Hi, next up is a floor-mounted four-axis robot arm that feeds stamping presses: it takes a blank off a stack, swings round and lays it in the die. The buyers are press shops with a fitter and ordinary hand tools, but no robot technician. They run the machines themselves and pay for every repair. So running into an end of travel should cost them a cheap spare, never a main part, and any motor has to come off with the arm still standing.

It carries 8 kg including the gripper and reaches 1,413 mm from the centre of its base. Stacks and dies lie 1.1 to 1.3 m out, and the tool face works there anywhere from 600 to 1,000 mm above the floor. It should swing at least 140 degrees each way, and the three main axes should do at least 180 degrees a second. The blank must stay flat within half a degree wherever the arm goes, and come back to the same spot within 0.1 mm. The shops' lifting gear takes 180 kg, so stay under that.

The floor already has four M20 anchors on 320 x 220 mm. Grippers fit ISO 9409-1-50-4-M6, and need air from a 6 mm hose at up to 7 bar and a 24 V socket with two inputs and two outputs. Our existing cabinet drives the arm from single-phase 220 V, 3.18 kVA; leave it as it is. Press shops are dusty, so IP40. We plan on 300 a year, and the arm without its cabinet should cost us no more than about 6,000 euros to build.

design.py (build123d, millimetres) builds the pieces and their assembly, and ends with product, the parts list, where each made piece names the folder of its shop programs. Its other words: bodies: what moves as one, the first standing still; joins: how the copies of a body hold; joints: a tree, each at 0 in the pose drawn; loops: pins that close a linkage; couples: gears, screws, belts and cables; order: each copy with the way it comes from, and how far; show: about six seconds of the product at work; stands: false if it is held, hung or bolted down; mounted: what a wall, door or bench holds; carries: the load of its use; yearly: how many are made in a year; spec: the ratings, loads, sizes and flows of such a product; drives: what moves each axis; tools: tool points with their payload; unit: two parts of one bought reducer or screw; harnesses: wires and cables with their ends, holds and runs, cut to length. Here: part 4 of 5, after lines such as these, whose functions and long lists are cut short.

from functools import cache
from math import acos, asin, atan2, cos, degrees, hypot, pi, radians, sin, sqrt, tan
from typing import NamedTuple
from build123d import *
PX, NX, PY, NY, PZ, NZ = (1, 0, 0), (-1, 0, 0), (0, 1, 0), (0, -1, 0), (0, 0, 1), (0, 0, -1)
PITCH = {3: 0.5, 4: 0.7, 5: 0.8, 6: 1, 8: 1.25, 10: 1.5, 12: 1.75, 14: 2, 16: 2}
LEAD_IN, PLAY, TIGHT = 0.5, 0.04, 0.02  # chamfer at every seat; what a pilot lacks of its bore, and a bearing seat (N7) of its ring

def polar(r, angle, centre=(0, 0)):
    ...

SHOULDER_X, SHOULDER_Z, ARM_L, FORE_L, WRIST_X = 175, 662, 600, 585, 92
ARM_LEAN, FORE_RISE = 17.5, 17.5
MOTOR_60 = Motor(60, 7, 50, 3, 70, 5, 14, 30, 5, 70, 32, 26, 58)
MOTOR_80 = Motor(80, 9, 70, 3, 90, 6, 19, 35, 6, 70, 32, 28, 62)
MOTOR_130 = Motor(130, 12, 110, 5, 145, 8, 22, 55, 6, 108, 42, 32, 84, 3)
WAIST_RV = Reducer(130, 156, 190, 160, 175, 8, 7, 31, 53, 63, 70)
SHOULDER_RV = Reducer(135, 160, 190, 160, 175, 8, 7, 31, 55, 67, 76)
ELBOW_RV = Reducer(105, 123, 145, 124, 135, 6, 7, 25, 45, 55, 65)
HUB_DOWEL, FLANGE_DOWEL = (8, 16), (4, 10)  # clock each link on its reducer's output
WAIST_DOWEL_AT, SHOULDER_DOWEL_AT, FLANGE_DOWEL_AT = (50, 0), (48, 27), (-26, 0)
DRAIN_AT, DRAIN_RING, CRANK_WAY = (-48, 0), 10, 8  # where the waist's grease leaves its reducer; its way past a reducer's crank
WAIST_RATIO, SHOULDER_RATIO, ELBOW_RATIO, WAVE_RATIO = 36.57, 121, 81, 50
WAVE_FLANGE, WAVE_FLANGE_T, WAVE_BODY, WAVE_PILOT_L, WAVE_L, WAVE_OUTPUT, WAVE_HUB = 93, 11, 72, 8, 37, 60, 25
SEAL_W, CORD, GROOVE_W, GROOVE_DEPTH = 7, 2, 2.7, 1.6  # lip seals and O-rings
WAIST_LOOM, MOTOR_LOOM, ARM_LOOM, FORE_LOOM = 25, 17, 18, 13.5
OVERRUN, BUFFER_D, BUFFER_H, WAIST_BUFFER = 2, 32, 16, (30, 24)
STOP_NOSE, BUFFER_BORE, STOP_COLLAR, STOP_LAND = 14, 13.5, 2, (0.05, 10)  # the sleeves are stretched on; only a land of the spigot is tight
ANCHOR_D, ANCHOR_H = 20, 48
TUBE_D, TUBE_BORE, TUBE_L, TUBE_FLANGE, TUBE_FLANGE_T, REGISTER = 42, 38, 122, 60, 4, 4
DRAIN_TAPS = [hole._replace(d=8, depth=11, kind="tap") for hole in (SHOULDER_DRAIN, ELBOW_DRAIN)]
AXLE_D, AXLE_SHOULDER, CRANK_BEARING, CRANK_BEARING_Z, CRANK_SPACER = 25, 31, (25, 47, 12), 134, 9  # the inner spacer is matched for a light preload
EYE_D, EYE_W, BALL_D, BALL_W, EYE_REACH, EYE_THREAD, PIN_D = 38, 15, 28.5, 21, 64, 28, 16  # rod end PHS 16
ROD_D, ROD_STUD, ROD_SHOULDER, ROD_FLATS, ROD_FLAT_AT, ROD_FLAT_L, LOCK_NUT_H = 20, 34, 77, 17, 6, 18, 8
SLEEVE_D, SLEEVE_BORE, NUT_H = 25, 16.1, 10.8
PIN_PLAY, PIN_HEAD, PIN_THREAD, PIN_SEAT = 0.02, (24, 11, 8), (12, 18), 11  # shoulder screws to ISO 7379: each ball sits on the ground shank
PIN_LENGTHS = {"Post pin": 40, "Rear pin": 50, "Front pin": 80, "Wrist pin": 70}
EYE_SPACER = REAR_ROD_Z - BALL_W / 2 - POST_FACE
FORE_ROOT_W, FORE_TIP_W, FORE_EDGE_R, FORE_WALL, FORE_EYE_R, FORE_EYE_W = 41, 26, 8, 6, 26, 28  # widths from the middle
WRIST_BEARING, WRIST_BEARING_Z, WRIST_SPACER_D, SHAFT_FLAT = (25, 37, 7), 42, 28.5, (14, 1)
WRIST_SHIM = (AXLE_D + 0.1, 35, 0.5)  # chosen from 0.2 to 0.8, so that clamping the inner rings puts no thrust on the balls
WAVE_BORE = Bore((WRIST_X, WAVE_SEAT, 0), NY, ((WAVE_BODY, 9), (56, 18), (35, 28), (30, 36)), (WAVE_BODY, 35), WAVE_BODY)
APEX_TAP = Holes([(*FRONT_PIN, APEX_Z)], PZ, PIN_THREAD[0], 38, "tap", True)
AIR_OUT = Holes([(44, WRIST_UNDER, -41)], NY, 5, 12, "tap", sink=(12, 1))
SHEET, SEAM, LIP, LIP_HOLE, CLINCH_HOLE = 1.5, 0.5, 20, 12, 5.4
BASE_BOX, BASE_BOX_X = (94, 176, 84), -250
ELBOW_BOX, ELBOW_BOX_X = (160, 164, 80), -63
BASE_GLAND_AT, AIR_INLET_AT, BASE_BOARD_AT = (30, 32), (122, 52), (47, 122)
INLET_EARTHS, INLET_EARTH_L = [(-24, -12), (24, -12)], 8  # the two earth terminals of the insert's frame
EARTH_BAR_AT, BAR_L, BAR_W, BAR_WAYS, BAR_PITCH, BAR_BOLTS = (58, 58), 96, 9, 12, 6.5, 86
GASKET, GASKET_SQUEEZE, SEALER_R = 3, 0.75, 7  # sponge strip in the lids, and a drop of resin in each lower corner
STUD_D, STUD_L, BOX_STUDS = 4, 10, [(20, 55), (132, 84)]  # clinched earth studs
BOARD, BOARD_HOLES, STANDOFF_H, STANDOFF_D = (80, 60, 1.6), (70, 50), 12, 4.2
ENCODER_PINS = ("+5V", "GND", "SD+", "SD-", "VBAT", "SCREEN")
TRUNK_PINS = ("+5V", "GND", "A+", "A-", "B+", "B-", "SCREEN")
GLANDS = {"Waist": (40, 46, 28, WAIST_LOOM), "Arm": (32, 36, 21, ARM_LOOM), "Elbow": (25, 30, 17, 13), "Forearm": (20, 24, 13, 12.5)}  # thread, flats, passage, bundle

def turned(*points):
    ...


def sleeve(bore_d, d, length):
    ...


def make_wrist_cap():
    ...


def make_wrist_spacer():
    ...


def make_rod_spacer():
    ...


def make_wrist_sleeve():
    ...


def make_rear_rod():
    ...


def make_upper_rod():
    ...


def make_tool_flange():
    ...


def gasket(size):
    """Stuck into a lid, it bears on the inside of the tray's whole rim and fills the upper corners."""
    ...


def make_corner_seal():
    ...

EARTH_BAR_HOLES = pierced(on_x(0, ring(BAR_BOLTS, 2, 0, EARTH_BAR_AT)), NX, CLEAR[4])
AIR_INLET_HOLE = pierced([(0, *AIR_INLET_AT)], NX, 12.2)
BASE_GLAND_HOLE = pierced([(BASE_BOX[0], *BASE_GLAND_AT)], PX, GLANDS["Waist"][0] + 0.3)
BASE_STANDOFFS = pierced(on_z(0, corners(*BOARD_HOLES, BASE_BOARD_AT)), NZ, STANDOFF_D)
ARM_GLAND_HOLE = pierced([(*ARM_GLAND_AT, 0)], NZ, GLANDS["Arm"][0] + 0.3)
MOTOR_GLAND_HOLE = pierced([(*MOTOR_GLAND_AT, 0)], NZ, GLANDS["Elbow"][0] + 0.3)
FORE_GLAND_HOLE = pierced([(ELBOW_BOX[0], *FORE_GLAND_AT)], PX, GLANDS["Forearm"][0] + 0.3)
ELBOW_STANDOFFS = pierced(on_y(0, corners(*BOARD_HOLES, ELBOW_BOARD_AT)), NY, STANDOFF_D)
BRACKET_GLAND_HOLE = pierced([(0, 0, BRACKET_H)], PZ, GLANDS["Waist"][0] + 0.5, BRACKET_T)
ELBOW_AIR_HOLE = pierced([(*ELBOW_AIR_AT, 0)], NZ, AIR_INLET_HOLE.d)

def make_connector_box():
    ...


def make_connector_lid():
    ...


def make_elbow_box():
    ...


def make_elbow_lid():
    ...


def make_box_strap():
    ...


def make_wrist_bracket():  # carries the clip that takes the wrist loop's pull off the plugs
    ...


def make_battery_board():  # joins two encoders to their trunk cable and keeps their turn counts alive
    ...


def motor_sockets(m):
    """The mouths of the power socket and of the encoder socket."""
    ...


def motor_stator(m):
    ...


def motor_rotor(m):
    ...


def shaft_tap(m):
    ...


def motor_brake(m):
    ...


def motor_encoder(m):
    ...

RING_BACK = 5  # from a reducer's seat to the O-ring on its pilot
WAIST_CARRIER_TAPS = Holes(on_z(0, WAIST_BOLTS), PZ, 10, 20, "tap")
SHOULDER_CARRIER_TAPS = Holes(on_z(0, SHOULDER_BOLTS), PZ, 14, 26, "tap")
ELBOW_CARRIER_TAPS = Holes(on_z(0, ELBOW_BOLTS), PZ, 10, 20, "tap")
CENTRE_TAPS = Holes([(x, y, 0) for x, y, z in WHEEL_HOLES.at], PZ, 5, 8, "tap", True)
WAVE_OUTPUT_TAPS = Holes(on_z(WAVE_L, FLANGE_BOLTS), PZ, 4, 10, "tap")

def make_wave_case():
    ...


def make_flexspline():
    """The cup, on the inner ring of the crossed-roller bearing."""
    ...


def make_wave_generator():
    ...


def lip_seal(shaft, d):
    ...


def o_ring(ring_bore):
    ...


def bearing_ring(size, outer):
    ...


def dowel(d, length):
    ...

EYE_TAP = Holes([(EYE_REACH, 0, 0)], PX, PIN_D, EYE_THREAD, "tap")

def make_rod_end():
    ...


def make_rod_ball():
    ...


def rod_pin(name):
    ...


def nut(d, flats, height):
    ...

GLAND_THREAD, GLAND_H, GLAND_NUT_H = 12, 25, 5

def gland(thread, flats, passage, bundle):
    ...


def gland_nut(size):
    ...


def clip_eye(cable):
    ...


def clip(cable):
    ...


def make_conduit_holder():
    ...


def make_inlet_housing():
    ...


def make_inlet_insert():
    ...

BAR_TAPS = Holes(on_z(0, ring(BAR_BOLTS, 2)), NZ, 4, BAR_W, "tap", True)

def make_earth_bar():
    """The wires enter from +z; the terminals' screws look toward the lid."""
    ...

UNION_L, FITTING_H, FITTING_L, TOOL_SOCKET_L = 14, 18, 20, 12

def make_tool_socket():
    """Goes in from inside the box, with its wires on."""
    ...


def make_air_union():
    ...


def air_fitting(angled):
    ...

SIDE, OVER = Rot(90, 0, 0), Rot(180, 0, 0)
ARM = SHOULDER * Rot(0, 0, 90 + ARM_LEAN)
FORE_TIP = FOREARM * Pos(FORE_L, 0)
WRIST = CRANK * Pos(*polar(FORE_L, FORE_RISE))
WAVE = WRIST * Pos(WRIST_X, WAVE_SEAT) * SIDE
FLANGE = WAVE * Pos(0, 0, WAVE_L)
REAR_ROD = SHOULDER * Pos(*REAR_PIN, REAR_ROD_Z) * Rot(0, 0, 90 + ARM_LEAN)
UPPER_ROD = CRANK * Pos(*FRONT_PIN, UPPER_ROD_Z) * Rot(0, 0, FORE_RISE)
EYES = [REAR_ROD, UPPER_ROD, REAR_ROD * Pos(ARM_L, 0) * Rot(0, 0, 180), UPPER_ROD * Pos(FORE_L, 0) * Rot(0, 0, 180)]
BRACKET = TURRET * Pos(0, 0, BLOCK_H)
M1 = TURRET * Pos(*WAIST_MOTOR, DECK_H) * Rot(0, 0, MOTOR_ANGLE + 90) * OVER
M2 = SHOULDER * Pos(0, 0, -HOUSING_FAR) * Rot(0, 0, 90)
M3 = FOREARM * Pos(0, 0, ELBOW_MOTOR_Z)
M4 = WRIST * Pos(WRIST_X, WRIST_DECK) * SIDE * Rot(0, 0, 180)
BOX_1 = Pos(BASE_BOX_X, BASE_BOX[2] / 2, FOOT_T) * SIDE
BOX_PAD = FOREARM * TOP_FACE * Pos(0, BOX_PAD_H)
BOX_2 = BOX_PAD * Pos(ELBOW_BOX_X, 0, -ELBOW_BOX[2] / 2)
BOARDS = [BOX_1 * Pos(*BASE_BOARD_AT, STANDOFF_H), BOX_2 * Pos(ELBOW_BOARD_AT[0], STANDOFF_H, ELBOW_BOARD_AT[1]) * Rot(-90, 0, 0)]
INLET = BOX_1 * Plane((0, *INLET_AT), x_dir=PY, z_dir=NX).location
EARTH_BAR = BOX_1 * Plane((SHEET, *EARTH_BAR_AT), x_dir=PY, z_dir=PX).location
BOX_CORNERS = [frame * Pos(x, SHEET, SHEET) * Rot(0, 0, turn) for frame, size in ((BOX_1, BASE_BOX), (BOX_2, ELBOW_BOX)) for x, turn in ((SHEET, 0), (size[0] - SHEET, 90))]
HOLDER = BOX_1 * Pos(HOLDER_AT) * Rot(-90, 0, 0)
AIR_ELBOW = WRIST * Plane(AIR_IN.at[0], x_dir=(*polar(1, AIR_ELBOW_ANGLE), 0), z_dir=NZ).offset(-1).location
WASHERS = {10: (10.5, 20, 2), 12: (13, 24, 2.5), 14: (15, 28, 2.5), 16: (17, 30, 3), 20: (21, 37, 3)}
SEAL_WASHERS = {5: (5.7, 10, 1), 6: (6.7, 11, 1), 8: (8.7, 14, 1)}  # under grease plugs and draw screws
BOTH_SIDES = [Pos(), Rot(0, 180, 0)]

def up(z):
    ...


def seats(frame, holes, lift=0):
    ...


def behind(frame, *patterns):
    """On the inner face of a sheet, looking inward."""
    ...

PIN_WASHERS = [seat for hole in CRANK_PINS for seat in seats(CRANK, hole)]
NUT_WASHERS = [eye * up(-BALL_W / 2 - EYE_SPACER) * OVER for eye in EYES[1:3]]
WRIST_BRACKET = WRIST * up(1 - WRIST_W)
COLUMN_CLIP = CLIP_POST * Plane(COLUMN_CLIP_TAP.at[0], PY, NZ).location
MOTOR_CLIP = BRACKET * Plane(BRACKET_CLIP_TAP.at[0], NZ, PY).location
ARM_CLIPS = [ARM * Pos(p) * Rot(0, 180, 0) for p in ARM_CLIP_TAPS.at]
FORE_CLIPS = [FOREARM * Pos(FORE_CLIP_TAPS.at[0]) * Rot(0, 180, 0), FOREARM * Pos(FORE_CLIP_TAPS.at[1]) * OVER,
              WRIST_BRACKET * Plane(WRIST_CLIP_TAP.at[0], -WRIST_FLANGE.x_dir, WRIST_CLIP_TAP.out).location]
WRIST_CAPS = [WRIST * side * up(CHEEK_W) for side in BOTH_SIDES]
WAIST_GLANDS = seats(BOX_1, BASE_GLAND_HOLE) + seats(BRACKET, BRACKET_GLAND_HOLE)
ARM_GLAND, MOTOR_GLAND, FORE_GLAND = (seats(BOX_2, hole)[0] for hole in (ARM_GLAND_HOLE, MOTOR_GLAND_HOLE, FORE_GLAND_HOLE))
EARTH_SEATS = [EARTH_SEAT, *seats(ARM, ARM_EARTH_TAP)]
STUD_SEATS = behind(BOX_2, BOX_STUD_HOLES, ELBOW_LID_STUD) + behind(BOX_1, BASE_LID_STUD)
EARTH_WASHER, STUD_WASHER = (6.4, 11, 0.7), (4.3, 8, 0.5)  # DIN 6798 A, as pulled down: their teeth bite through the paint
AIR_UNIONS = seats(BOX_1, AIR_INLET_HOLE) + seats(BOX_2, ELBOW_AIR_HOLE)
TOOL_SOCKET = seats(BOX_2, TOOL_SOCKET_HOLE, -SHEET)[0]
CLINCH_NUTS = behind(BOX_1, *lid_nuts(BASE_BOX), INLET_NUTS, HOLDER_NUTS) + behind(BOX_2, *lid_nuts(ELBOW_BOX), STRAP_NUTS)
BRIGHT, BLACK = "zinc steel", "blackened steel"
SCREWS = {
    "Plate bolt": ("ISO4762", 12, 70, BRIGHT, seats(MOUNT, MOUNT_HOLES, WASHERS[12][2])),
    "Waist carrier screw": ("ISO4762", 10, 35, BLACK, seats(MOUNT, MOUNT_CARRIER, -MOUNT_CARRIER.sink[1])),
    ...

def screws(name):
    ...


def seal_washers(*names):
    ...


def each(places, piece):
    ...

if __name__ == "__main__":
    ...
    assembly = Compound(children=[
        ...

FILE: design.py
        *each([FORE_TIP * side * up(FORE_EYE_W + WRIST_SHIM[2]) for side in BOTH_SIDES], make_wrist_spacer()),  # Wrist spacer
        *each([FORE_TIP * side * up(WRIST_BEARING_Z) for side in BOTH_SIDES], bearing_ring(WRIST_BEARING, False)),  # Wrist bearing inner
        *each([WRIST * side * up(WRIST_BEARING_Z) for side in BOTH_SIDES], bearing_ring(WRIST_BEARING, True)),  # Wrist bearing outer
        *each([FORE_TIP * side * up(FORE_EYE_W) for side in BOTH_SIDES], sleeve(*WRIST_SHIM)),  # Wrist shim
        *each(WRIST_CAPS, make_wrist_cap()),  # Wrist cap
        *screws("Cap screw"),  # Cap screw
        M4 * motor_stator(MOTOR_60),  # Wrist stator-1
        M4 * motor_rotor(MOTOR_60),  # Wrist rotor-1
        M4 * motor_brake(MOTOR_60),  # Wrist brake-1
        M4 * motor_encoder(MOTOR_60),  # Wrist encoder-1
        *screws("Wrist motor screw"),  # Wrist motor screw
        WAVE * up(-WAVE_BORE.steps[2][1]) * lip_seal(WAVE_HUB, WAVE_BORE.steps[2][0]),  # Wrist input seal-1
        M4 * make_wave_generator(),  # Wave generator-1
        WAVE * make_wave_case(),  # Wave case-1
        WAVE * make_flexspline(),  # Flexspline-1
        WAVE * up(1 - RING_BACK) * o_ring(WAVE_BODY - 3),  # Wave case seal-1
        *screws("Wave screw"),  # Wave screw
        seal_washers("Wave screw")[-1],  # Generator seal-1
        FLANGE * make_tool_flange(),  # Tool flange-1
        FLANGE * Pos(*FLANGE_DOWEL_AT, -FLANGE_DOWEL[1] / 2) * dowel(*FLANGE_DOWEL),  # Flange dowel-1
        *screws("Flange screw"),  # Flange screw
        REAR_ROD * Rot(0, 90, 0) * make_rear_rod(),  # Rear rod-1
        UPPER_ROD * Rot(0, 90, 0) * make_upper_rod(),  # Upper rod-1
        *each(EYES[:2], make_rod_end()),  # Right rod end
        *each(EYES[:2], make_rod_ball()),  # Right rod ball
        *each(EYES[2:], make_rod_end()),  # Left rod end
        *each(EYES[2:], make_rod_ball()),  # Left rod ball
        *each([eye * Pos(EYE_REACH, 0) * Rot(0, 90, 0) for eye in EYES[:2]], nut(PIN_D, 24, LOCK_NUT_H)),  # Right lock nut
        *each([eye * Pos(EYE_REACH, 0) * Rot(0, 90, 0) for eye in EYES[2:]], nut(PIN_D, 24, LOCK_NUT_H)),  # Left lock nut
        *each([eye * up(-BALL_W / 2 - EYE_SPACER) for eye in EYES[:3]] + [EYES[k] * up(BALL_W / 2) for k in (2, 0, 3, 1)], make_rod_spacer()),  # Rod spacer
        WRIST * Pos(APEX_TAP.at[0]) * make_wrist_sleeve(),  # Wrist sleeve-1
        *each(PIN_WASHERS, sleeve(*WASHERS[PIN_D])),  # Pin washer

        EYES[0] * up(BALL_W / 2 + EYE_SPACER) * rod_pin("Post pin"),  # Post pin-1
        PIN_WASHERS[0] * up(WASHERS[PIN_D][2]) * rod_pin("Rear pin"),  # Rear pin-1
        PIN_WASHERS[1] * up(WASHERS[PIN_D][2]) * rod_pin("Front pin"),  # Front pin-1
        EYES[3] * up(BALL_W / 2 + EYE_SPACER) * rod_pin("Wrist pin"),  # Wrist pin-1
        *each(NUT_WASHERS, sleeve(*WASHERS[12])),  # Nut washer
        *each([place * up(WASHERS[12][2]) for place in NUT_WASHERS], nut(PIN_THREAD[0], 18, NUT_H)),  # Pin nut
        BOX_1 * make_connector_box(),  # Connector box-1
        BOX_1 * make_connector_lid(),  # Connector lid-1
        BOX_2 * make_elbow_box(),  # Elbow box-1
        BOX_2 * make_elbow_lid(),  # Elbow lid-1
        BOX_PAD * make_box_strap(),  # Box strap-1
        *each(CLINCH_NUTS, turned((2, -0.9), (CLINCH_HOLE / 2, -0.9), (CLINCH_HOLE / 2, 0), (3.95, 0), (3.95, 2), (2, 2))),  # Clinch nut
        *each([seat * OVER for seat in seats(BOX_1, BASE_STANDOFFS) + seats(BOX_2, ELBOW_STANDOFFS)], sleeve(3, STANDOFF_D, STANDOFF_H)),  # Standoff
        *each(BOARDS, make_battery_board()),  # Battery board
        *screws("Board screw"),  # Board screw
        *screws("Box screw"),  # Box screw
        *each([place * up(-SHEET) for place in STUD_SEATS], dowel(STUD_D, STUD_L)),  # Earth stud
        *each(STUD_SEATS + seats(BOX_1, EARTH_BAR_HOLES), sleeve(*STUD_WASHER)),  # Stud lock washer
        *each([place * up(STUD_WASHER[2]) for place in STUD_SEATS], nut(STUD_D, 7, 3.2)),  # Earth nut
        *each(EARTH_SEATS, sleeve(*EARTH_WASHER)),  # Earth lock washer
        *screws("Earth screw"),  # Earth screw
        EARTH_BAR * make_earth_bar(),  # Earth bar-1
        *screws("Earth bar screw"),  # Earth bar screw
        BOX_1 * gasket(BASE_BOX),  # Connector gasket-1
        BOX_2 * gasket(ELBOW_BOX),  # Elbow gasket-1
        *each(BOX_CORNERS, make_corner_seal()),  # Corner seal
        *screws("Lid screw"),  # Lid screw
        *screws("Strap screw"),  # Strap screw
        *screws("Strap foot screw"),  # Strap foot screw
        INLET * make_inlet_housing(),  # Inlet housing-1
        INLET * make_inlet_insert(),  # Inlet insert-1
        *screws("Inlet screw"),  # Inlet screw
        HOLDER * make_conduit_holder(),  # Conduit holder-1
        *screws("Holder screw"),  # Holder screw
        *each(WAIST_GLANDS, gland(*GLANDS["Waist"])),  # Waist gland
        *each([behind(BOX_1, BASE_GLAND_HOLE)[0], *behind(BRACKET, BRACKET_GLAND_HOLE)], gland_nut("Waist")),  # Waist gland nut
        ARM_GLAND * gland(*GLANDS["Arm"]),  # Arm gland-1
        behind(BOX_2, ARM_GLAND_HOLE)[0] * gland_nut("Arm"),  # Arm gland nut-1
        MOTOR_GLAND * gland(*GLANDS["Elbow"]),  # Elbow gland-1
        behind(BOX_2, MOTOR_GLAND_HOLE)[0] * gland_nut("Elbow"),  # Elbow gland nut-1
        FORE_GLAND * gland(*GLANDS["Forearm"]),  # Forearm gland-1
        behind(BOX_2, FORE_GLAND_HOLE)[0] * gland_nut("Forearm"),  # Small gland nut-1
        WRIST_BRACKET * make_wrist_bracket(),  # Wrist bracket-1
        *screws("Wrist bracket screw"),  # Wrist bracket screw
        COLUMN_CLIP * clip(WAIST_LOOM),  # Column clip-1
        MOTOR_CLIP * clip(MOTOR_LOOM),  # Motor clip-1
        *each(ARM_CLIPS, clip(ARM_LOOM)),  # Arm clip
        *each(FORE_CLIPS, clip(FORE_LOOM)),  # Forearm clip
        *screws("Clip screw"),  # Clip screw
        TOOL_SOCKET * make_tool_socket(),  # Tool socket-1
        TOOL_SOCKET * up(SHEET) * nut(16, 19, 3),  # Tool socket nut-1
        *each(AIR_UNIONS, make_air_union()),  # Air union
        *each(behind(BOX_1, AIR_INLET_HOLE) + behind(BOX_2, ELBOW_AIR_HOLE), nut(12, 14, 4)),  # Air union nut
        AIR_ELBOW * air_fitting(True),  # Air elbow-1
        seats(WRIST, AIR_OUT, -1)[0] * air_fitting(False),  # Air outlet-1
    ])


def spot(frame, x=0, y=0, z=0):
    return [round(v, 3) for v in (frame * Pos(x, y, z)).position]


def way(frame, direction=PZ):
    return [round(v, 6) for v in (frame * Pos(direction)).position - frame.position]


def copies(name, first=1, last=None):
    """Copies first to last; a screw's name alone gives all of them."""
    last = last or (len(SCREWS[name][4]) if name in SCREWS and first == 1 else first)
    return [f"{name}-{k}" for k in range(first, last + 1)]


def named(*items):
    return [copy for item in items for copy in (copies(*item) if isinstance(item, tuple) else [item] if item[0] == "@" else copies(item))]


def put(direction, travel, *items):
    return {"put": named(*items), "from": direction, "travel": travel}


def put_round(moves, *items):
    return {"put": named(*items), "path": moves}


def poured(*items):
    return {"put": named(*items), "in_place": "poured"}


def group(name, first, *steps):
    return {"group": name, "steps": [{"put": named(*first)}, *steps]}


def motor_parts(joint):
    return [f"{joint} {part}" for part in ("stator", "brake", "encoder", "rotor")]


def made(material, finish, *names):
    return {name: {"folder": name.lower().replace(" ", "_"), "material": material, "finish": finish} for name in names}


def bought(name, finish, grams, **more):
    return {"bought": name, "finish": finish, "grams": grams, **more}


def thread(d, pitch, z0, z1, male=True, **more):
    return [{"male": male, "d": d, "pitch": pitch, "from": [0, 0, z0], "to": [0, 0, z1], **more}]


def servo(joint, axis, m, rating, grams, speed="3000 rpm"):
    name = f"AC servo motor {axis}, {m.frame} frame, 220 V {rating} at {speed}, with shaft seal, 24 V brake and 17-bit absolute encoder"
    pieces = {part: bought(name, "#17181a paint", round(grams * share)) for part, share in zip(motor_parts(joint), (0.56, 0.19, 0.05, 0.2))}
    pieces[f"{joint} rotor"].update(finish="steel", threads=shaft_tap(m).threads())
    return pieces


def seal(size, grams):
    return bought(f"radial shaft seal {size}x{SEAL_W} FKM", "black rubber", grams, material="rubber FKM")


RED, COAL = "#e0201c paint", "#17181a paint"
RV_HOLLOW, RV_40E, RV_20E = "hollow cycloidal reducer, 190 flange, 265 N m, 36.57:1", f"cycloidal reducer 40E, {SHOULDER_RATIO}:1", f"cycloidal reducer 20E, {ELBOW_RATIO}:1"
WAVE_20, INLET_10B = "strain wave reducer 20, 50:1, with crossed-roller bearing", "heavy-duty bulkhead connector 10B, 42 crimp pins and two earth terminals, 250 V 10 A"
PIECES = {
    **made("mild steel S235", COAL, "Foot plate", "Column side", "Column front", "Column back", "Clip post", "Top plate", "Mounting plate",
           "Post foot", "Rod post", "Post rib", "Harness bracket"),
    **made("aluminium A356", RED, "Turret", "Lower arm", "Forearm", "Wrist housing"),  # all castings are solution treated and aged to T6
    **made("aluminium A356", COAL, "Bell crank"),
    **made("steel C45", RED, "Crank axle"),
    **made("steel C45", BLACK, "Rear rod", "Upper rod", "Tool flange", "End washer", "Cable tube", "Inner spacer", "Outer spacer", "Wrist spacer"),
    **made("alloy steel 42CrMo4", BRIGHT, "Rod spacer", "Wrist sleeve"),  # the pins press them on the balls with 350 MPa
    **made("alloy steel 42CrMo4", BLACK, "Wrist shaft"),
    **made("structural steel S355", BLACK, "Stop post", "Stop pin", "Elbow stop pin", "Rise stop pin"),  # normalised, so that they bend and don't snap
    **made("acetal (POM)", "black plastic", "Tube liner"),
    **made("case-hardening steel 16MnCr5", "steel", "Waist pinion", "Waist wheel"),
    **made("aluminium 6061-T6", COAL, "Crank cap", "Wrist cap"),
    **made("aluminium 5052-H32", COAL, "Name plate"),
    **made("steel DC01", COAL, "Connector box", "Connector lid", "Elbow box", "Elbow lid", "Box strap", "Wrist bracket"),
    **made("FR4", "green", "Battery board"),
    **servo("Waist", "J1", MOTOR_80, "750 W 2.39 N m", 3100),
    **servo("Shoulder", "J2", MOTOR_130, "1500 W 4.8 N m", 8600, "3000 rpm, 5000 at most"),
    **servo("Elbow", "J3", MOTOR_80, "750 W 2.39 N m", 3100),
    **servo("Wrist", "J4", MOTOR_60, "400 W 1.27 N m", 1650),
    "Waist reducer case": bought(RV_HOLLOW, "steel", 3300),
    "Waist reducer carrier": bought(RV_HOLLOW, "steel", 5200, threads=WAIST_CARRIER_TAPS.threads()),
    "Centre gear": bought(RV_HOLLOW, "steel", 470, threads=CENTRE_TAPS.threads()),
    "Shoulder reducer case": bought(RV_40E, "steel", 3400),
    "Shoulder reducer carrier": bought(RV_40E, "steel", 5900, threads=SHOULDER_CARRIER_TAPS.threads()),
    "Shoulder input gear": bought(RV_40E, "steel", 360),
    "Elbow reducer case": bought(RV_20E, "steel", 1600),
    "Elbow reducer carrier": bought(RV_20E, "steel", 3100, threads=ELBOW_CARRIER_TAPS.threads()),
    "Elbow input gear": bought(RV_20E, "steel", 170),
    "Wave case": bought(WAVE_20, "chrome", 520),
    "Flexspline": bought(WAVE_20, "steel", 340, threads=WAVE_OUTPUT_TAPS.threads()),
    "Wave generator": bought(WAVE_20, "steel", 120),
    "Centre bearing inner": bought("ball bearing 6810, 50x65x7", "steel", 20),
    "Centre bearing outer": bought("ball bearing 6810, 50x65x7", "steel", 32),
    "Centre spring": bought("bearing wave washer for a 65 bore, 3.5 high when free", "steel", 2, material="spring steel", flexible=True),
    **{f"Crank bearing {part}": bought("angular contact ball bearing 7005 B 2RS, 25x47x12, paired back to back", "steel", grams) for part, grams in (("inner", 30), ("outer", 50))},
    **{f"Wrist bearing {part}": {"bought": "BEARING 6805"} for part in ("inner", "outer")},
    "Tube seal": seal("42x55", 9), "Shoulder input seal": seal("35x52", 11), "Elbow input seal": seal("30x42", 7), "Wrist input seal": seal("25x35", 5),
    **{name: {"bought": f"ORING {size}x{CORD}", "material": "rubber NBR"} for name, size in (
        ("Case seal", WAIST_RV.pilot - 3), ("Waist carrier seal", WAIST_RV.output - 10), ("Tube flange seal", TUBE_D + 6), ("Waist flange seal", MOTOR_80.pilot + 2),
        ("Shoulder carrier seal", SHOULDER_RV.output - 10), ("Elbow case seal", ELBOW_RV.pilot - 3), ("Elbow carrier seal", ELBOW_RV.output - 10), ("Wave case seal", WAVE_BODY - 3),
        ("Drain seal", DRAIN_RING))},
    "Right rod end": bought("rod end PHS 16, M16", BRIGHT, 170, threads=EYE_TAP.threads()),
    "Right rod ball": bought("rod end PHS 16, M16", "chrome", 50),
    "Left rod end": bought("rod end PHS 16 L, M16 left-hand", BRIGHT, 170, threads=[{**EYE_TAP.threads()[0], "left": True}]),
    "Left rod ball": bought("rod end PHS 16 L, M16 left-hand", "chrome", 50),
    "Right lock nut": {"bought": "ISO4035 M16", "finish": BRIGHT},
    "Left lock nut": bought("thin nut M16 left-hand, DIN 439", BRIGHT, 18, threads=thread(PIN_D, 2, 0, LOCK_NUT_H, False, left=True)),
    **{name: {"bought": f"ISO4032 M{d}", "finish": BRIGHT} for name, d in (("Pin nut", PIN_THREAD[0]), ("Anchor nut", ANCHOR_D), ("Earth nut", STUD_D))},
    **{name: bought(f"shoulder screw ISO 7379, {PIN_D} h8 x {length}, M{PIN_THREAD[0]}", BRIGHT, round(50 + 1.6 * length),
                    threads=thread(PIN_THREAD[0], PITCH[PIN_THREAD[0]], -length, -length - PIN_THREAD[1])) for name, length in PIN_LENGTHS.items()},
    "Anchor stud": {"bought": f"ROD M{ANCHOR_D}x{ANCHOR_H}", "finish": BRIGHT},  # goes on 170 deep, bonded into the floor
    **{name: bought(f"bonded seal M{d}, {'x'.join(map(str, SEAL_WASHERS[d]))}, steel ring with a sealing lip", BRIGHT, grams) for name, d, grams in (
        ("Generator seal", 5, 0.3), ("Draw screw seal", 6, 0.4), ("Grease plug seal", 8, 0.6))},
    "Earth lock washer": bought("serrated lock washer M6, DIN 6798 A", BRIGHT, 0.4),
    "Stud lock washer": bought("serrated lock washer M4, DIN 6798 A", BRIGHT, 0.2),
    "Earth stud": {"bought": f"STUD M{STUD_D}x{STUD_L}"},
    "Wrist shim": bought(f"shim ring {AXLE_D}x{WRIST_SHIM[1]}, DIN 988", "steel", 1.8),
    **{name: {"bought": f"ISO7089 M{d}", "finish": BRIGHT} for name, d in (("Shoulder hub washer", 14), ("Elbow hub washer", 10))},  # 300 HV
    **{name: {"bought": f"ISO7089 M{d}", "finish": BRIGHT} for name, d in (("Plate washer", 12), ("Nut washer", 12), ("Pin washer", PIN_D), ("Anchor washer", ANCHOR_D))},
    **{name: {"bought": f"{standard} M{d}x{length}", "finish": finish} for name, (standard, d, length, finish, _) in SCREWS.items()},
    "Plate dowel": {"bought": "ISO2338 12x20"},
    "Flange dowel": {"bought": f"ISO2338 {FLANGE_DOWEL[0]}x{FLANGE_DOWEL[1]}"},
    "Hub dowel": bought(f"diamond locating pin {HUB_DOWEL[0]} m6 x {HUB_DOWEL[1]}, head {HUB_DOWEL[0] - PLAY}, hardened and ground", "steel", 5),
    "Clinch nut": {"bought": "CLINCH M4"},
    "Standoff": {"bought": f"STANDOFF M3x{STANDOFF_H}"},
    **{name: bought(f"polyurethane bush {BUFFER_BORE}x{d}x{height}, 95 Shore A", "black plastic", 10, material="TPU")
       for name, (d, height) in (("Buffer", (BUFFER_D, BUFFER_H)), ("Waist buffer", WAIST_BUFFER))},
    "Blanking plug": bought("ribbed blanking plug 26", "black plastic", 2, material="LDPE"),
    "Conduit holder": bought("flanged conduit holder NW29", "black plastic", 14, material="PA6"),
    "Earth bar": bought(f"brass earth bar {BAR_W}x{BAR_W}, {BAR_WAYS} screw terminals for 0.5 to 6 mm2", "brass", 58, material="brass", threads=BAR_TAPS.threads()),
    **{f"{box} gasket": bought(f"self-adhesive EPDM sponge strip {GASKET}x{GASKET}, {2 * sum(size)} long", "black rubber", 2, material="foam")
       for box, size in (("Connector", BASE_BOX), ("Elbow", ELBOW_BOX))},
    "Corner seal": bought("epoxy potting resin, a drop", "black plastic", 0.2, material="resin"),
    "Inlet housing": bought(INLET_10B, "dark grey paint", 110),
    "Inlet insert": bought(INLET_10B, "grey plastic", 60),
    **{f"{size} gland": bought(f"cable gland M{GLANDS[size][0]}x1.5, {GLANDS[size][2]} passage, with a slit {holes}-hole insert", finish, grams,
                               threads=thread(GLANDS[size][0], 1.5, 0, -GLAND_THREAD)) for size, holes, finish, grams in (
        ("Waist", 11, "black plastic", 45), ("Arm", 6, "black plastic", 24), ("Elbow", 2, "black plastic", 16), ("Forearm", 2, "chrome", 30))},
    **{name: bought(f"gland lock nut M{GLANDS[size][0]}x1.5", BRIGHT, grams, threads=thread(GLANDS[size][0], 1.5, 0, GLAND_NUT_H, False)) for name, size, grams in (
        ("Waist gland nut", "Waist", 22), ("Arm gland nut", "Arm", 13), ("Elbow gland nut", "Elbow", 11), ("Small gland nut", "Forearm", 7))},
    **{name: bought(f"rubber-lined P-clip {d}, DIN 3016", BRIGHT, grams) for name, d, grams in (
        ("Column clip", WAIST_LOOM, 18), ("Motor clip", MOTOR_LOOM, 13), ("Arm clip", ARM_LOOM, 14), ("Forearm clip", FORE_LOOM, 11))},
    "Tool socket": bought("M12 panel socket, 8 poles, rear mounting, 30 V 2 A", "chrome", 16, threads=thread(16, 1.5, 0, TOOL_SOCKET_L)),
    "Tool socket nut": bought("lock nut M16x1.5", "chrome", 3, threads=thread(16, 1.5, 0, 3, False)),
    "Air union": bought("push-in bulkhead union 6 mm, 10 bar", "chrome", 18, threads=thread(12, 1, 0, -UNION_L)),
    "Air union nut": bought("bulkhead nut M12x1", "chrome", 2, threads=thread(12, 1, 0, 4, False)),
    "Air elbow": bought("push-in swivel elbow 6 mm, M5, 10 bar", "black plastic", 6, threads=thread(5, PITCH[5], 0, -4)),
    "Air outlet": bought("push-in fitting 6 mm, M5, 10 bar", "chrome", 6, threads=thread(5, PITCH[5], 0, -4)),
}
for rod, centres in (("Rear rod", ARM_L), ("Upper rod", FORE_L)):
    PIECES[rod]["threads"] = (thread(PIN_D, 2, ROD_SHOULDER - 4, ROD_SHOULDER - ROD_STUD)
                              + thread(PIN_D, 2, centres - ROD_SHOULDER + 4, centres - ROD_SHOULDER + ROD_STUD, left=True))

BODIES = {
    "pedestal": named("Foot plate"),
    "turret": named("Turret", "Waist reducer case", "Centre bearing outer", "Tube seal", ("Case seal", 1, 2), "Waist case screw", *motor_parts("Waist")[:3], "Waist flange seal",
                    ("Motor screw", 1, 4), "Buffer", "Stop pin", "Centre spring", "Motor clip", ("Clip screw", 6), ("Grease plug", 1, 4), ("Grease plug seal", 1, 4),
                    "Post foot", "Rod post", "Post rib", "Post screw", "Harness bracket",
                    "Bracket screw", ("Waist gland", 2), ("Waist gland nut", 2), "Shoulder reducer case", *motor_parts("Shoulder")[:3], "Shoulder input seal",
                    "Shoulder case screw", "Shoulder motor screw", "Rod spacer", "Right rod ball", ("Rod spacer", 5), "Post pin"),
    "centre gear": named("Centre gear", "Waist wheel", "Centre bearing inner", "Wheel screw"),
    "waist rotor": named("Waist rotor", "Waist pinion", "End washer", ("End screw", 1, 1)),
    "shoulder rotor": named("Shoulder rotor", "Shoulder input gear", "Shoulder draw screw", "Draw screw seal"),
    "lower arm": named("Lower arm", "Shoulder reducer carrier", "Shoulder carrier seal", ("Shoulder hub washer", 1, 6), "Shoulder hub screw", "Elbow reducer carrier", "Elbow carrier seal",
                       "Elbow hub screw", ("Blanking plug", 2, 4), "Crank axle", "Axle screw", ("Crank bearing inner", 1, 2), "Inner spacer", ("End washer", 2), ("End screw", 2),
                       ("Elbow hub washer", 1, 6), "Tooling plug", ("Arm clip", 1, 2), ("Clip screw", 1, 2), ("Buffer", 2, 3), ("Stop pin", 2), "Elbow stop pin", ("Hub dowel", 2, 3),
                       "Drain plug", ("Earth lock washer", 2), ("Earth screw", 2)),
    "forearm": named("Forearm", "Elbow reducer case", *motor_parts("Elbow")[:3], "Elbow input seal", "Elbow case seal", "Elbow case screw", ("Motor screw", 5, 8),
                     ("Grease plug", 5, 6), ("Grease plug seal", 5, 6), "Name plate", ("Blanking plug", 5, 7), "Wrist shaft", "Shaft set screw", ("Wrist spacer", 1, 2),
                     ("Wrist bearing inner", 1, 2), "Elbow box", "Elbow lid", "Box strap", ("Clinch nut", 11, 18), ("Standoff", 5, 8), ("Battery board", 2), ("Board screw", 5, 8),
                     ("Box screw", 4, 5), ("Lid screw", 5, 8), "Strap screw", "Strap foot screw", "Arm gland", "Arm gland nut", "Elbow gland", "Elbow gland nut", "Forearm gland",
                     "Small gland nut", ("Forearm clip", 1, 2), ("Clip screw", 3, 4), ("Wrist shim", 1, 2), ("End washer", 3, 4), ("End screw", 3, 4),
                     ("Earth stud", 1, 3), ("Stud lock washer", 1, 3), ("Earth nut", 1, 3), "Tool socket", "Tool socket nut", ("Air union", 2), ("Air union nut", 2),
                     "Rise stop pin", ("Buffer", 4), "Elbow gasket", ("Corner seal", 3, 4)),
    "elbow rotor": named("Elbow rotor", "Elbow input gear", "Elbow draw screw", ("Draw screw seal", 2)),
    "crank": named("Bell crank", ("Crank bearing outer", 1, 2), "Outer spacer", "Crank cap", ("Cap screw", 1, 4), ("Right rod ball", 2), "Left rod ball", ("Rod spacer", 2, 4),
                   ("Rod spacer", 7), ("Pin washer", 1, 2), ("Nut washer", 1, 2), "Rear pin", "Front pin", ("Pin nut", 1, 2)),
    "rear rod": named("Rear rod", "Right rod end", "Left rod end", "Right lock nut", "Left lock nut"),
    "upper rod": named("Upper rod", ("Right rod end", 2), ("Left rod end", 2), ("Right lock nut", 2), ("Left lock nut", 2)),
    "wrist": named("Wrist housing", ("Wrist bearing outer", 1, 2), ("Wrist cap", 1, 2), ("Cap screw", 5, 12), *motor_parts("Wrist")[:3], "Wrist motor screw", "Wrist input seal",
                   "Wave case", "Wave case seal", ("Wave screw", 1, 8), ("Left rod ball", 2), "Wrist sleeve", ("Rod spacer", 6), "Wrist pin",
                   "Wrist bracket", "Wrist bracket screw", ("Forearm clip", 3), ("Clip screw", 5), "Air elbow", "Air outlet"),
    "wrist rotor": named("Wrist rotor", "Wave generator", ("Wave screw", 9), "Generator seal"),
    "flange": named("Tool flange", "Flexspline", "Flange screw", "Flange dowel"),
}


def joined(how, host, *items):
    return [[copy, named(host)[0], how] for copy in named(*items)]


JOINS = [
    # MAG fillet welds
    *joined("weld", "Foot plate", ("Column side", 1, 2), "Column front", "Column back", "Clip post"),
    *joined("weld", "Top plate", ("Column side", 1, 2), "Column front", "Column back"),
    *joined("weld", "Column front", ("Column side", 1, 2)), *joined("weld", "Column back", ("Column side", 1, 2)),
    *joined("weld", "Post foot", "Rod post", "Post rib"), *joined("weld", "Rod post", "Post rib"),
    # Dowels, lip seals, clinch fasteners and the centre gear's journal are drawn at their nominal sizes, without their interference
    *joined("press", "Top plate", ("Plate dowel", 1, 2)), *joined("press", "Flexspline", "Flange dowel"),
    *[join for k, joint in enumerate(("Waist", "Shoulder", "Elbow"), 1) for join in joined("press", f"{joint} reducer carrier", ("Hub dowel", k))],
    *joined("press", "Stop post", "Mounting plate", "Waist buffer"), *joined("press", "Lower arm", ("Stop pin", 2), "Elbow stop pin"),
    *joined("press", "Forearm", "Rise stop pin"), *joined("press", "Cable tube", ("Tube liner", 1, 2)),
    *[join for k, pin in enumerate(("Stop pin", ("Stop pin", 2), "Elbow stop pin", "Rise stop pin"), 1) for join in joined("press", pin, ("Buffer", k))],
    *joined("press", "Turret", "Stop pin", "Tube seal", "Shoulder input seal"), *joined("press", "Centre gear", "Centre bearing inner"),
    *joined("press", "Lower arm", ("Blanking plug", 2, 4)), *joined("press", "Forearm", "Elbow input seal", ("Blanking plug", 5, 7)),
    *joined("press", "Bell crank", ("Crank bearing outer", 1, 2)),
    *joined("press", "Wrist housing", "Wrist input seal", ("Wrist bearing outer", 1, 2)),
    *joined("press", "Connector box", ("Clinch nut", 1, 8), ("Standoff", 1, 4)), *joined("press", "Connector lid", ("Clinch nut", 9, 10), "Blanking plug", ("Earth stud", 4)),
    *joined("press", "Elbow box", ("Clinch nut", 11, 14), ("Standoff", 5, 8), ("Earth stud", 1, 2)), *joined("press", "Elbow lid", ("Clinch nut", 15, 18), ("Earth stud", 3)),
    *joined("glue", "Forearm", "Name plate"), *joined("glue", "Connector lid", "Connector gasket"), *joined("glue", "Elbow lid", "Elbow gasket"),
    *joined("glue", "Connector box", ("Corner seal", 1, 2)), *joined("glue", "Elbow box", ("Corner seal", 3, 4)),
]

NEAR, FAR, ABOVE, BELOW = NY, PY, PZ, NZ
BOX_UP, BOX_DOWN, BOX_FRONT, BOX_BACK = (way(BOX_2, d) for d in (PY, NY, PX, NX))


def rod_group(name, frame, k):
    return group(name.lower(), [name],
                 put(way(frame, NX), 40, ("Right lock nut", k)), put(way(frame, PX), 40, ("Left lock nut", k)),
                 put(way(frame, NX), 40, ("Right rod end", k), ("Right rod ball", k)), put(way(frame, PX), 40, ("Left rod end", k), ("Left rod ball", k)))


ORDER = [
    {"put": named("Foot plate")},
    put(ABOVE, 30, "Clip post", "Column back"), put(ABOVE, 30, "Column front"), put(NEAR, 100, "Column side"), put(FAR, 100, ("Column side", 2)), put(ABOVE, 30, "Top plate"),
    put(ABOVE, 30, ("Plate dowel", 1, 2)), put(ABOVE, 30, ("Anchor stud", 1, 4)), put(ABOVE, 50, ("Anchor washer", 1, 4)), put(ABOVE, 50, ("Anchor nut", 1, 4)),
    # J1
    group("waist reducer", ["Waist reducer case", "Waist reducer carrier", "Centre gear"],
          put(ABOVE, 60, "Case seal"), put(ABOVE, 40, "Waist wheel"), put(ABOVE, 40, "Wheel screw"), put(ABOVE, 30, "Centre bearing inner", "Centre bearing outer"),
          put(ABOVE, 20, "Centre spring"), put(BELOW, 20, "Waist carrier seal", "Tube flange seal", "Hub dowel")),
    group("cable tube", ["Cable tube"], put(BELOW, 70, "Tube liner")),
    group("mounting plate", ["Mounting plate"], put(ABOVE, 40, "Stop post"), put(ABOVE, 30, "Waist buffer"), put(ABOVE, 30, "@cable tube"), put(ABOVE, 30, "Drain seal"),
          put(BELOW, 20, ("Grease plug seal", 7)), put(BELOW, 30, ("Grease plug", 7))),
    group("turret", ["Turret"],
          put(NEAR, 60, "Stop pin"), put(NEAR, 30, "Buffer"), put(BELOW, 90, "Tube seal"), put(FAR, 130, "Shoulder input seal"),
          put(BELOW, 90, "@waist reducer"), put(BELOW, 60, "Waist case screw"), put(BELOW, 140, "@mounting plate"), put(BELOW, 60, "Waist carrier screw")),
    put(ABOVE, 40, "@turret"), put(ABOVE, 20, ("Plate washer", 1, 4)), put(ABOVE, 70, "Plate bolt"), put(ABOVE, 120, ("Tube liner", 2)),
    group("waist motor", motor_parts("Waist"), put(BELOW, 50, "Waist flange seal"), put(BELOW, 50, "Waist pinion"), put(BELOW, 20, "End washer"), put(BELOW, 30, ("End screw", 1, 1))),
    put(ABOVE, 80, "@waist motor"), put(ABOVE, 140, ("Motor screw", 1, 4)), put(ABOVE, 20, ("Grease plug seal", 1, 2)), put(ABOVE, 40, ("Grease plug", 1, 2)),
    # J2
    group("shoulder reducer", ["Shoulder reducer case", "Shoulder reducer carrier"], put(FAR, 40, ("Case seal", 2)), put(NEAR, 20, "Shoulder carrier seal", ("Hub dowel", 2))),
    put(NEAR, 150, "@shoulder reducer"), put(NEAR, 80, "Shoulder case screw"),
    group("shoulder motor", motor_parts("Shoulder"), put(NEAR, 70, "Shoulder input gear"), put(NEAR, 10, "Draw screw seal"), put(NEAR, 70, "Shoulder draw screw")),
    put(FAR, 20, ("Grease plug seal", 3, 4)), put(FAR, 40, ("Grease plug", 3, 4)), put(FAR, 130, "@shoulder motor"), put(FAR, 190, "Shoulder motor screw"),
    group("lower arm", ["Lower arm"], put(FAR, 80, ("Stop pin", 2), "Elbow stop pin"), put(FAR, 30, ("Buffer", 2, 3)),
          *[put(way(ARM, tap.out), 20, ("Drain plug", k, k)) for k, tap in enumerate(DRAIN_TAPS, 1)]),
    put(NEAR, 100, "@lower arm"), put(NEAR, 50, "Tooling plug"), put(NEAR, 70, ("Shoulder hub washer", 1, 6)), put(NEAR, 90, "Shoulder hub screw"), put(FAR, 30, ("Blanking plug", 2, 4)),
    # J3
    group("elbow reducer", ["Elbow reducer case", "Elbow reducer carrier"], put(FAR, 40, "Elbow case seal"), put(NEAR, 20, "Elbow carrier seal", ("Hub dowel", 3))),
    group("elbow motor", motor_parts("Elbow"), put(NEAR, 50, "Elbow input gear"), put(NEAR, 10, ("Draw screw seal", 2)), put(NEAR, 60, "Elbow draw screw")),
    group("forearm", ["Forearm"],
          put(NEAR, 50, "Rise stop pin"), put(NEAR, 30, ("Buffer", 4)), put(FAR, 80, "Elbow input seal"), put(NEAR, 70, "@elbow reducer"), put(NEAR, 60, "Elbow case screw"),
          put(FAR, 60, ("Grease plug seal", 5, 6)), put(FAR, 70, ("Grease plug", 5, 6)),
          put(FAR, 140, "@elbow motor"), put(FAR, 140, ("Motor screw", 5, 8)), put(FAR, 30, ("Blanking plug", 5, 7)), put(NEAR, 20, "Name plate")),
    put(FAR, 60, "@forearm"), put(NEAR, 50, ("Elbow hub washer", 1, 6)), put(NEAR, 70, "Elbow hub screw"),
    # J4 and the wrist's pivot
    group("wave unit", ["Wave case", "Flexspline"], put(ABOVE, 20, "Wave case seal"), put(BELOW, 20, "Flange dowel")),
    group("wrist", ["Wrist housing"],
          *[step for k, outside, inside in ((1, NEAR, FAR), (2, FAR, NEAR)) for step in (
              put(outside, 30, ("Wrist bearing inner", k), ("Wrist bearing outer", k)), put(inside, 20, ("Wrist spacer", k)))],
          put(BELOW, 40, "Wrist input seal"), put(ABOVE, 150, *motor_parts("Wrist")), put(ABOVE, 140, "Wrist motor screw"), put(BELOW, 50, "Wave generator"),
          put(BELOW, 20, "Generator seal"), put(BELOW, 40, ("Wave screw", 9)), put(BELOW, 40, "@wave unit"), put(BELOW, 50, ("Wave screw", 1, 8)), put(BELOW, 20, "Tool flange"),
          put(BELOW, 30, "Flange screw"), put(BELOW, 60, "Air outlet")),
    put(PX, 80, "@wrist"), put(ABOVE, 60, ("Wrist shim", 1, 2)), put(NEAR, 120, "Wrist shaft"),
    *[step for k, side in ((1, NEAR), (2, FAR)) for step in (
        put(side, 20, ("End washer", k + 2)), put(side, 30, ("End screw", k + 2)), put(side, 20, ("Wrist cap", k)), put(side, 20, ("Cap screw", 4 * k + 1, 4 * k + 4)))],
    put(BOX_UP, 30, "Shaft set screw"), put(FAR, 20, "Wrist bracket"), put(FAR, 30, "Wrist bracket screw"), put(FAR, 20, "Air elbow"),
    # Boxes; every gland is locked in its hole before a cable comes
    group("connector box", ["Connector box"], put(NEAR, 8, ("Clinch nut", 1, 2)), put(PX, 8, ("Clinch nut", 3, 8)), put(FAR, 20, ("Standoff", 1, 4)), poured(("Corner seal", 1, 2)),
          put(PX, 20, "Earth bar"), put(NX, 20, ("Stud lock washer", 5, 6)), put(NX, 20, "Earth bar screw"), put(PX, 20, "Waist gland"), put(NX, 15, "Waist gland nut")),
    put(ABOVE, 30, "@connector box"), put(ABOVE, 20, ("Box screw", 1, 3), "Earth lock washer"), put(ABOVE, 20, ("Earth screw", 1, 1)),
    put(NEAR, 30, "Battery board"), put(NEAR, 20, ("Board screw", 1, 4)),
    put(NX, 30, "Air union"), put(PX, 20, "Air union nut"),
    group("elbow box", ["Elbow box"], put(NEAR, 8, ("Clinch nut", 11, 12)), put(BOX_FRONT, 8, ("Clinch nut", 13, 14)), put(BOX_DOWN, 20, ("Standoff", 5, 8)),
          put(FAR, 20, ("Earth stud", 1, 2)), poured(("Corner seal", 3, 4)),
          put(FAR, 20, "Arm gland", "Elbow gland"), put(NEAR, 20, "Arm gland nut", "Elbow gland nut"), put(BOX_FRONT, 20, "Forearm gland"), put(BOX_BACK, 20, "Small gland nut")),
    put(BOX_UP, 30, "@elbow box"), put(BOX_UP, 20, ("Box screw", 4, 5)), put(NEAR, 80, ("Battery board", 2)), put(BOX_UP, 20, ("Board screw", 5, 8)),
    put(NEAR, 20, ("Stud lock washer", 1, 2)), put(NEAR, 20, ("Earth nut", 1, 2)), put(FAR, 20, ("Earth lock washer", 2)), put(FAR, 30, ("Earth screw", 2)),
    put(FAR, 30, ("Air union", 2)), put(NEAR, 20, ("Air union nut", 2)),
    put(ABOVE, 20, "Harness bracket"), put(ABOVE, 120, "Bracket screw"), put(ABOVE, 30, ("Waist gland", 2)), put(BELOW, 20, ("Waist gland nut", 2)),
    put(NEAR, 30, "Tool socket"), put(FAR, 20, "Tool socket nut"), put(NX, 30, "Inlet housing", "Inlet insert"), put(NX, 40, "Inlet screw"),
    # The harnesses are threaded here, and the clips closed round them
    put(FAR, 30, "Arm clip", ("Forearm clip", 1, 2), "Motor clip"), put_round([(0, 6, 0), (50, 0, 0)], ("Arm clip", 2)), put(FAR, 40, ("Clip screw", 1, 4), ("Clip screw", 6)),
    put(way(FORE_CLIPS[2]), 30, ("Forearm clip", 3)), put(way(FORE_CLIPS[2]), 30, ("Clip screw", 5)),
    *[put_round([(-120, 0, 0), (0, -150, 0)], item) for item in ("Column clip", ("Clip screw", 7))],
    group("connector lid", ["Connector lid"], put(BELOW, 8, ("Clinch nut", 9, 10)), put(ABOVE, 20, "Blanking plug"), put(ABOVE, 20, "Conduit holder"), put(ABOVE, 30, "Holder screw"),
          put(ABOVE, 20, ("Earth stud", 4)), put(BELOW, 20, ("Stud lock washer", 4)), put(BELOW, 20, ("Earth nut", 4)), put(BELOW, 180, "Connector gasket")),

    put(ABOVE, 180, "@connector lid"), put(FAR, 20, ("Lid screw", 1, 2)), put(NX, 20, ("Lid screw", 3, 4)),
    group("elbow lid", ["Elbow lid"], put(FAR, 8, ("Clinch nut", 15, 18)), put(NEAR, 20, "Box strap"), put(NEAR, 20, "Strap screw"),
          put(BOX_UP, 20, ("Earth stud", 3)), put(BOX_DOWN, 20, ("Stud lock washer", 3)), put(BOX_DOWN, 20, ("Earth nut", 3)),
          put_round([way(BOX_2, (0, -22, 0)), (0, 90, 0)], "Elbow gasket")),
    put(BOX_UP, 180, "@elbow lid"), put(FAR, 20, ("Lid screw", 5, 6)), put(BOX_BACK, 20, ("Lid screw", 7, 8)), put(BOX_UP, 30, "Strap foot screw"),
    # Levelling linkage
    group("rod post", ["Post foot"], put(ABOVE, 20, "Rod post"), put(FAR, 30, "Post rib")),
    put(NEAR, 90, "@rod post"), put(ABOVE, 40, "Post screw"),
    put(NEAR, 50, "Crank axle"), put(NEAR, 60, "Axle screw"),
    group("crank", ["Bell crank"],
          put(NEAR, 50, "Crank bearing inner", "Crank bearing outer"), put(NEAR, 40, "Inner spacer", "Outer spacer"), put(NEAR, 30, ("Crank bearing inner", 2), ("Crank bearing outer", 2))),
    put(NEAR, 50, "@crank"), put(NEAR, 20, ("End washer", 2)), put(NEAR, 30, ("End screw", 2)), put(NEAR, 20, "Crank cap"), put(NEAR, 20, ("Cap screw", 1, 4)),
    rod_group("Rear rod", REAR_ROD, 1), rod_group("Upper rod", UPPER_ROD, 2),
    put(NX, 80, "@rear rod"), put(NX, 50, "Rod spacer", ("Rod spacer", 4)), put(ABOVE, 80, "@upper rod"), put(ABOVE, 50, ("Rod spacer", 7), "Wrist sleeve"),
    put(NEAR, 20, ("Pin washer", 1, 2), ("Rod spacer", 5, 6)), put(NEAR, 100, "Post pin", "Rear pin", "Front pin", "Wrist pin"), put(FAR, 30, ("Rod spacer", 2, 3)),
    put(FAR, 20, ("Nut washer", 1, 2)), put(FAR, 20, ("Pin nut", 1, 2)),
]


# Wiring. The control cabinet is left out; its stop circuit cuts the drives and lets the brakes fall. Through the inlet it gives:
#   220 V three-phase from four servo drives with overload trips, 4, 7.3, 4 and 2.6 A: one power cable to each motor, pins 1 to 20
#   24 V from the brake relays, 0.5 A a brake: a pair in each power cable
#   5 V from the encoder ports, 0.2 A a trunk: pins 22 to 35, a trunk to each battery board, and from there a cable to each encoder
#   24 V fused at 1 A, two inputs and two outputs for the gripper's sensors and valves: pins 36 to 42, to the socket on the elbow box
#   earth, on the inlet's frame: one of its terminals goes to the foot plate, the other to the earth bar
# The bar has a terminal for each motor's earth, each power cable's screen, the lower arm, the elbow box and the connector lid. Each signal screen has a pin.
# At the motors the screens are clamped in the plugs' metal shells, which are numbered as a further contact
# Each board's cell gives its two encoders 3.6 V, 0.1 mA, while the cabinet is off.
# The harnesses part in the elbow box. They leave the bench with their motor plugs on and bare crimped contacts at all other ends.
# No plug passes a hole: the cables go one by one through the open glands, from the turret down to the inlet and up to the elbow box.
# Then the slit inserts are laid round them, the contacts clicked into their housings, and the wrap-around braid put on.
# On the waist's axis the cables hang loose, without braid, and twist 175 degrees a metre each way. They loop round shoulder, elbow and wrist
AXES = {1: ("Waist", M1, MOTOR_80, 0.75, 7.5, 4), 2: ("Shoulder", M2, MOTOR_130, 1.5, 9, 7.3),
        3: ("Elbow", M3, MOTOR_80, 0.75, 7.5, 4), 4: ("Wrist", M4, MOTOR_60, 0.5, 6.8, 2.6)}  # mm2, diameter and amps of the power cable
PLUG_EXITS = {3: PY, 4: way(WRIST, polar(1, -70))}  # angled plugs; those of J1 and J2 are straight
PAIRS = {3: ("Elbow", "Mini-Fit 2x4", (80, 119, 56), 7), 4: ("Wrist", "Micro-Fit 2x4", (80, 84, 54), -28)}  # in the elbow box: harness, plug, place, heading
SIGNAL_COLOURS = ("red", "black", "blue", "violet", "brown", "white", "grey")
TOOL_PINS = ("+24V", "0V", "IN1", "IN2", "OUT1", "OUT2", "SCREEN")
SIGNAL_PIN, JACKETS_END = 22, 55  # the first on the inlet; how far from it the power cables are stripped


def motor_ends(axis):
    joint, frame, m, *_ = AXES[axis]
    plugs = zip(("power", "encoder"), ("brake", "encoder"), ("M17 7", "M12 8"), motor_sockets(m))
    return {f"{end} {axis}": {"on": f"{joint} {part}-1", "by": by, "at": spot(frame, *mouth), "out": way(frame, PY), "keyed": "numbered sleeve",
                              **({"exit": PLUG_EXITS[axis]} if axis in PLUG_EXITS else {})} for end, part, by, mouth in plugs}


def on_board(k, ref):
    return {"board": f"Battery board-{k}", "ref": ref, "keyed": "numbered sleeve", "fitted_in_place": True}


def pair_end(axis, side):
    """One half of a plug pair in the elbow box: the main harness's (-1) or the motor's (1)."""
    harness, by, at, heading = PAIRS[axis]
    return {f"pair {axis}": {"body": "forearm", "by": by, "at": spot(BOX_2, *at), "out": way(BOX_2, polar(side, heading)),
                             "mates": f"{harness if side < 0 else 'Robot'}.pair {axis}", "fitted_in_place": True}}


def earth_screw(k, out):
    return {"on": f"Earth screw-{k}", "by": "ring M6", "at": spot(EARTH_SEATS[k - 1], z=EARTH_WASHER[2]), "out": out, "row": way(EARTH_SEATS[k - 1])}


def earth_stud(k, out):
    return {"on": f"Earth stud-{k}", "by": "ring M4", "at": spot(STUD_SEATS[k - 1], z=STUD_WASHER[2]), "out": out, "row": way(STUD_SEATS[k - 1])}


def earth_bar(first, count=1):
    """Terminals of the bar, one wire to each."""
    x = (first + (count - BAR_WAYS) / 2 - 1) * BAR_PITCH
    return {"on": "Earth bar-1", "by": "ferrule", "at": spot(EARTH_BAR, x, 0, BAR_W), "out": way(EARTH_BAR), "row": way(EARTH_BAR, PX), "pitch": BAR_PITCH}


def inlet_earth(k):
    return {"on": "Inlet insert-1", "by": "ferrule", "at": spot(INLET, *INLET_EARTHS[k - 1], -INLET_EARTH_L), "out": way(INLET, NZ)}


def air_union(k, side):
    return {"on": f"Air union-{k}", "by": "fitting", "at": spot(AIR_UNIONS[k - 1], z=side * UNION_L), "out": way(AIR_UNIONS[k - 1], (0, 0, side))}


def power_cores(axis):
    *_, area, d, amps = AXES[axis]
    return [(f"U{axis}", f"brown {area} mm2", amps), (f"V{axis}", f"black {area} mm2", amps), (f"W{axis}", f"grey {area} mm2", amps), (f"BRAKE{axis}+", "red 0.34 mm2", 0.5),
            (f"BRAKE{axis}-", "blue 0.34 mm2", 0.5), ("PE", f"green-yellow {area} mm2", 0), ("SCREEN", f"white {area} mm2", 0)]


def power_cable(axis, start, end):
    *_, area, d, amps = AXES[axis]
    first = 7 * (axis - 1) * (start == "jackets")
    return {"kind": f"7x{area} screened robot cable", "d": d, "from": start, "to": end,
            "cores": [[net, str(first + k), str(k), core, load] for k, (net, core, load) in enumerate(power_cores(axis), 1)]}


def power_tails(axis):
    """A power cable's cores behind its stripped jacket: five to the inlet, earth and sleeved screen to the bar."""
    ends = [f"inlet.{5 * axis - k}" for k in range(4, -1, -1)] + [f"bar {axis}.1", f"bar {axis}.2"]
    return [[net, ends[k], f"jackets.{7 * axis - 6 + k}", f"{core} flex", load] for k, (net, core, load) in enumerate(power_cores(axis))]


def signal_cable(start, end, nets, amps, place=0):
    first = SIGNAL_PIN + 7 * place if start == "inlet" else 1
    return {"kind": f"{len(nets)}x0.14 screened robot cable, twisted pairs", "d": 5, "from": start, "to": end,
            "cores": [[net, str(first + k), str(k + 1), SIGNAL_COLOURS[k], amps if k < 2 else 0.02] for k, net in enumerate(nets)]}


def encoder_cable(axis):
    return signal_cable(f"backup {axis}", f"encoder {axis}", [net.replace("SD", "BA"[axis % 2]) for net in ENCODER_PINS], 0.1)


def hose(start, end):
    return {"kind": "black PU hose 6x4", "d": 6, "from": start, "to": end}


def in_gland(copy, frame):
    return {"by": copy, "at": spot(frame, z=(GLAND_H - GLAND_THREAD) / 2), "along": way(frame)}


def in_clips(name, frames, cable):
    return {f"{name.lower()} {k}": {"by": f"{name}-{k}", "at": spot(frame, *clip_eye(cable)), "along": way(frame, NX), "after": f"{name}-{k}"} for k, frame in enumerate(frames, 1)}


def earth_strap(name, start, length, end, area=1.5):
    return {"name": name, "after": "Inlet screw-4", "ends": {"start": start, "end": end}, "runs": [["start", length, "end"]],
            "wires": [["PE", "start.1", "end.1", f"{area} mm2 green-yellow flex"]]}


HARNESSES = [{
    "name": "Robot", "after": "Inlet screw-4",
    "ends": {
        "inlet": {"on": "Inlet housing-1", "drawn": "Inlet insert-1", "by": "heavy-duty 42", "at": spot(INLET), "out": way(INLET, NZ), "amps": 10, "fitted_in_place": True},
        "jackets": {"by": "strip", "at": spot(BOX_1, JACKETS_END, *BASE_GLAND_AT), "along": PX},
        **{f"bar {k}": earth_bar(2 * k - 1, 2) for k in range(1, 6)},
        "tool": {"on": "Elbow box-1", "drawn": "Tool socket-1", "by": "M12 8", "at": spot(TOOL_SOCKET, z=-TOOL_SOCKET_L), "out": way(TOOL_SOCKET, NZ), "fitted_in_place": True},
        "arm earth": earth_screw(2, way(ARM, polar(1, 205))), "box earth": earth_stud(1, BOX_FRONT),
        "air in": air_union(1, -1), "air up": air_union(2, -1),
        "trunk 1": on_board(1, "J3"), "trunk 2": on_board(2, "J3"), "backup 1": on_board(1, "J1"), "backup 2": on_board(1, "J2"),
        **motor_ends(1), **motor_ends(2), **pair_end(3, -1), **pair_end(4, -1),
    },
    "holds": {
        "base": in_gland("Waist gland-1", WAIST_GLANDS[0]), "waist": in_gland("Waist gland-2", WAIST_GLANDS[1]), "box in": in_gland("Arm gland-1", ARM_GLAND),
        **in_clips("Column clip", [COLUMN_CLIP], WAIST_LOOM), **in_clips("Motor clip", [MOTOR_CLIP], MOTOR_LOOM), **in_clips("Arm clip", ARM_CLIPS, ARM_LOOM),
    },
    "runs": [
        # In the connector box
        ["inlet", 59, "jackets", 45.5, "base"], *[["jackets", 48 + 6 * axis, f"bar {axis}"] for axis in AXES], ["base", 115, "bar 5"],
        ["inlet", 140, (-205, -15, 80), "trunk 1"], ["backup 1", 135, "base"], ["backup 2", 138, "base"], ["air in", 143, "base"],
        # Into the column, up the waist's axis, and down to the turret's motors
        {"via": ["base", 190, "column clip 1"], "cover": "braid"}, ["column clip 1", 924, "waist"],
        {"via": ["waist", 430, (-38, 36, 1110), (-78, 72, 1020), "motor clip 1"], "cover": "braid"},
        ["motor clip 1", 390, "power 1"], ["motor clip 1", 340, "encoder 1"], ["motor clip 1", 295, "power 2"], ["motor clip 1", 365, "encoder 2"],
        # Along the lower arm
        {"via": ["waist", 710, (10, 50, 1120), (30, 120, 1020), (80, 30, 840), "arm clip 1", 85,
                 "arm clip 2", 645, (-90, 90, 1170), (-80, 170, 1330), "box in"], "cover": "braid"},
        ["arm clip 1", 65, "arm earth"],
        # In the elbow box
        ["box in", 125, "trunk 2"], ["box in", 88, "pair 3"], ["box in", 94, "pair 4"], ["box in", 150, "tool"], ["box in", 108, "air up"], ["box in", 80, "box earth"],
    ],
    "wires": [*[wire for axis in AXES for wire in power_tails(axis)],
              *[["PE", f"bar 5.{k}", f"{end}.1", "1.5 mm2 green-yellow flex"] for k, end in enumerate(("arm earth", "box earth"), 1)]],
    "cables": [
        *[power_cable(axis, "jackets", f"pair {axis}" if axis in PAIRS else f"power {axis}") for axis in AXES],
        signal_cable("inlet", "trunk 1", TRUNK_PINS, 0.2), signal_cable("inlet", "trunk 2", TRUNK_PINS, 0.2, 1), signal_cable("inlet", "tool", TOOL_PINS, 1, 2),
        encoder_cable(1), encoder_cable(2), hose("air in", "air up"),
    ],
}, {
    "name": "Elbow", "after": "Inlet screw-4",
    "ends": {**pair_end(3, 1), "backup 3": on_board(2, "J1"), **motor_ends(3)},
    "holds": {"box side": in_gland("Elbow gland-1", MOTOR_GLAND), "fork": {"at": spot(MOTOR_GLAND, z=GLAND_H + 9.5), "along": way(MOTOR_GLAND)}},
    "runs": [["pair 3", 91, "box side"], ["backup 3", 155, "box side"], ["box side", 28, "fork"], ["fork", 205, "power 3"], ["fork", 220, "encoder 3"]],
    "cables": [power_cable(3, "pair 3", "power 3"), encoder_cable(3)],
}, {
    "name": "Wrist", "after": "Inlet screw-4",
    "ends": {**pair_end(4, 1), "backup 4": on_board(2, "J2"), **motor_ends(4), "air on": air_union(2, 1),
             "air out": {"on": "Air elbow-1", "by": "fitting", "at": spot(AIR_ELBOW, FITTING_L, 0, FITTING_H), "out": way(AIR_ELBOW, PX)}},
    "holds": {"box out": in_gland("Forearm gland-1", FORE_GLAND), **in_clips("Forearm clip", FORE_CLIPS, FORE_LOOM)},
    "runs": [
        ["pair 4", 95, "box out"], ["backup 4", 130, "box out"], ["air on", 330, "forearm clip 1"],
        {"via": ["box out", 200, "forearm clip 1", 126, "forearm clip 2", 271, "forearm clip 3"], "cover": "braid"},
        ["forearm clip 3", 95, "power 4"], ["forearm clip 3", 140, "encoder 4"], ["forearm clip 3", 150, spot(WRIST, 108, -12, -78), "air out"],
    ],
    "cables": [power_cable(4, "pair 4", "power 4"), encoder_cable(4), hose("air on", "air out")],
},
    earth_strap("Pedestal earth", inlet_earth(1), 65, earth_screw(1, PY), 2.5), earth_strap("Bar earth", inlet_earth(2), 50, earth_bar(11), 2.5),
    earth_strap("Connector lid strap", earth_bar(12), 170, earth_stud(4, NX)), earth_strap("Lid strap", earth_stud(2, BOX_BACK), 140, earth_stud(3, BOX_FRONT)),
]


def hinge(name, on, moves, frame, axis, z=0, **more):
    return {"name": name, "type": "hinge", "on": on, "moves": moves, "at": spot(frame, z=z), "axis": axis, **more}


def reach(waist, lean, rise, turn, seconds):
    return {"move": {"J1": waist, "J2": lean + ARM_LEAN, "J3": rise - FORE_RISE + lean + ARM_LEAN, "J4": turn}, "seconds": seconds}


ELBOW_ANGLE = 90 - ARM_LEAN + FORE_RISE

product = {
    "name": "Four-axis stamping robot",
    "yearly": 300,
    "pieces": PIECES,
    "bodies": BODIES,
    "joins": JOINS,
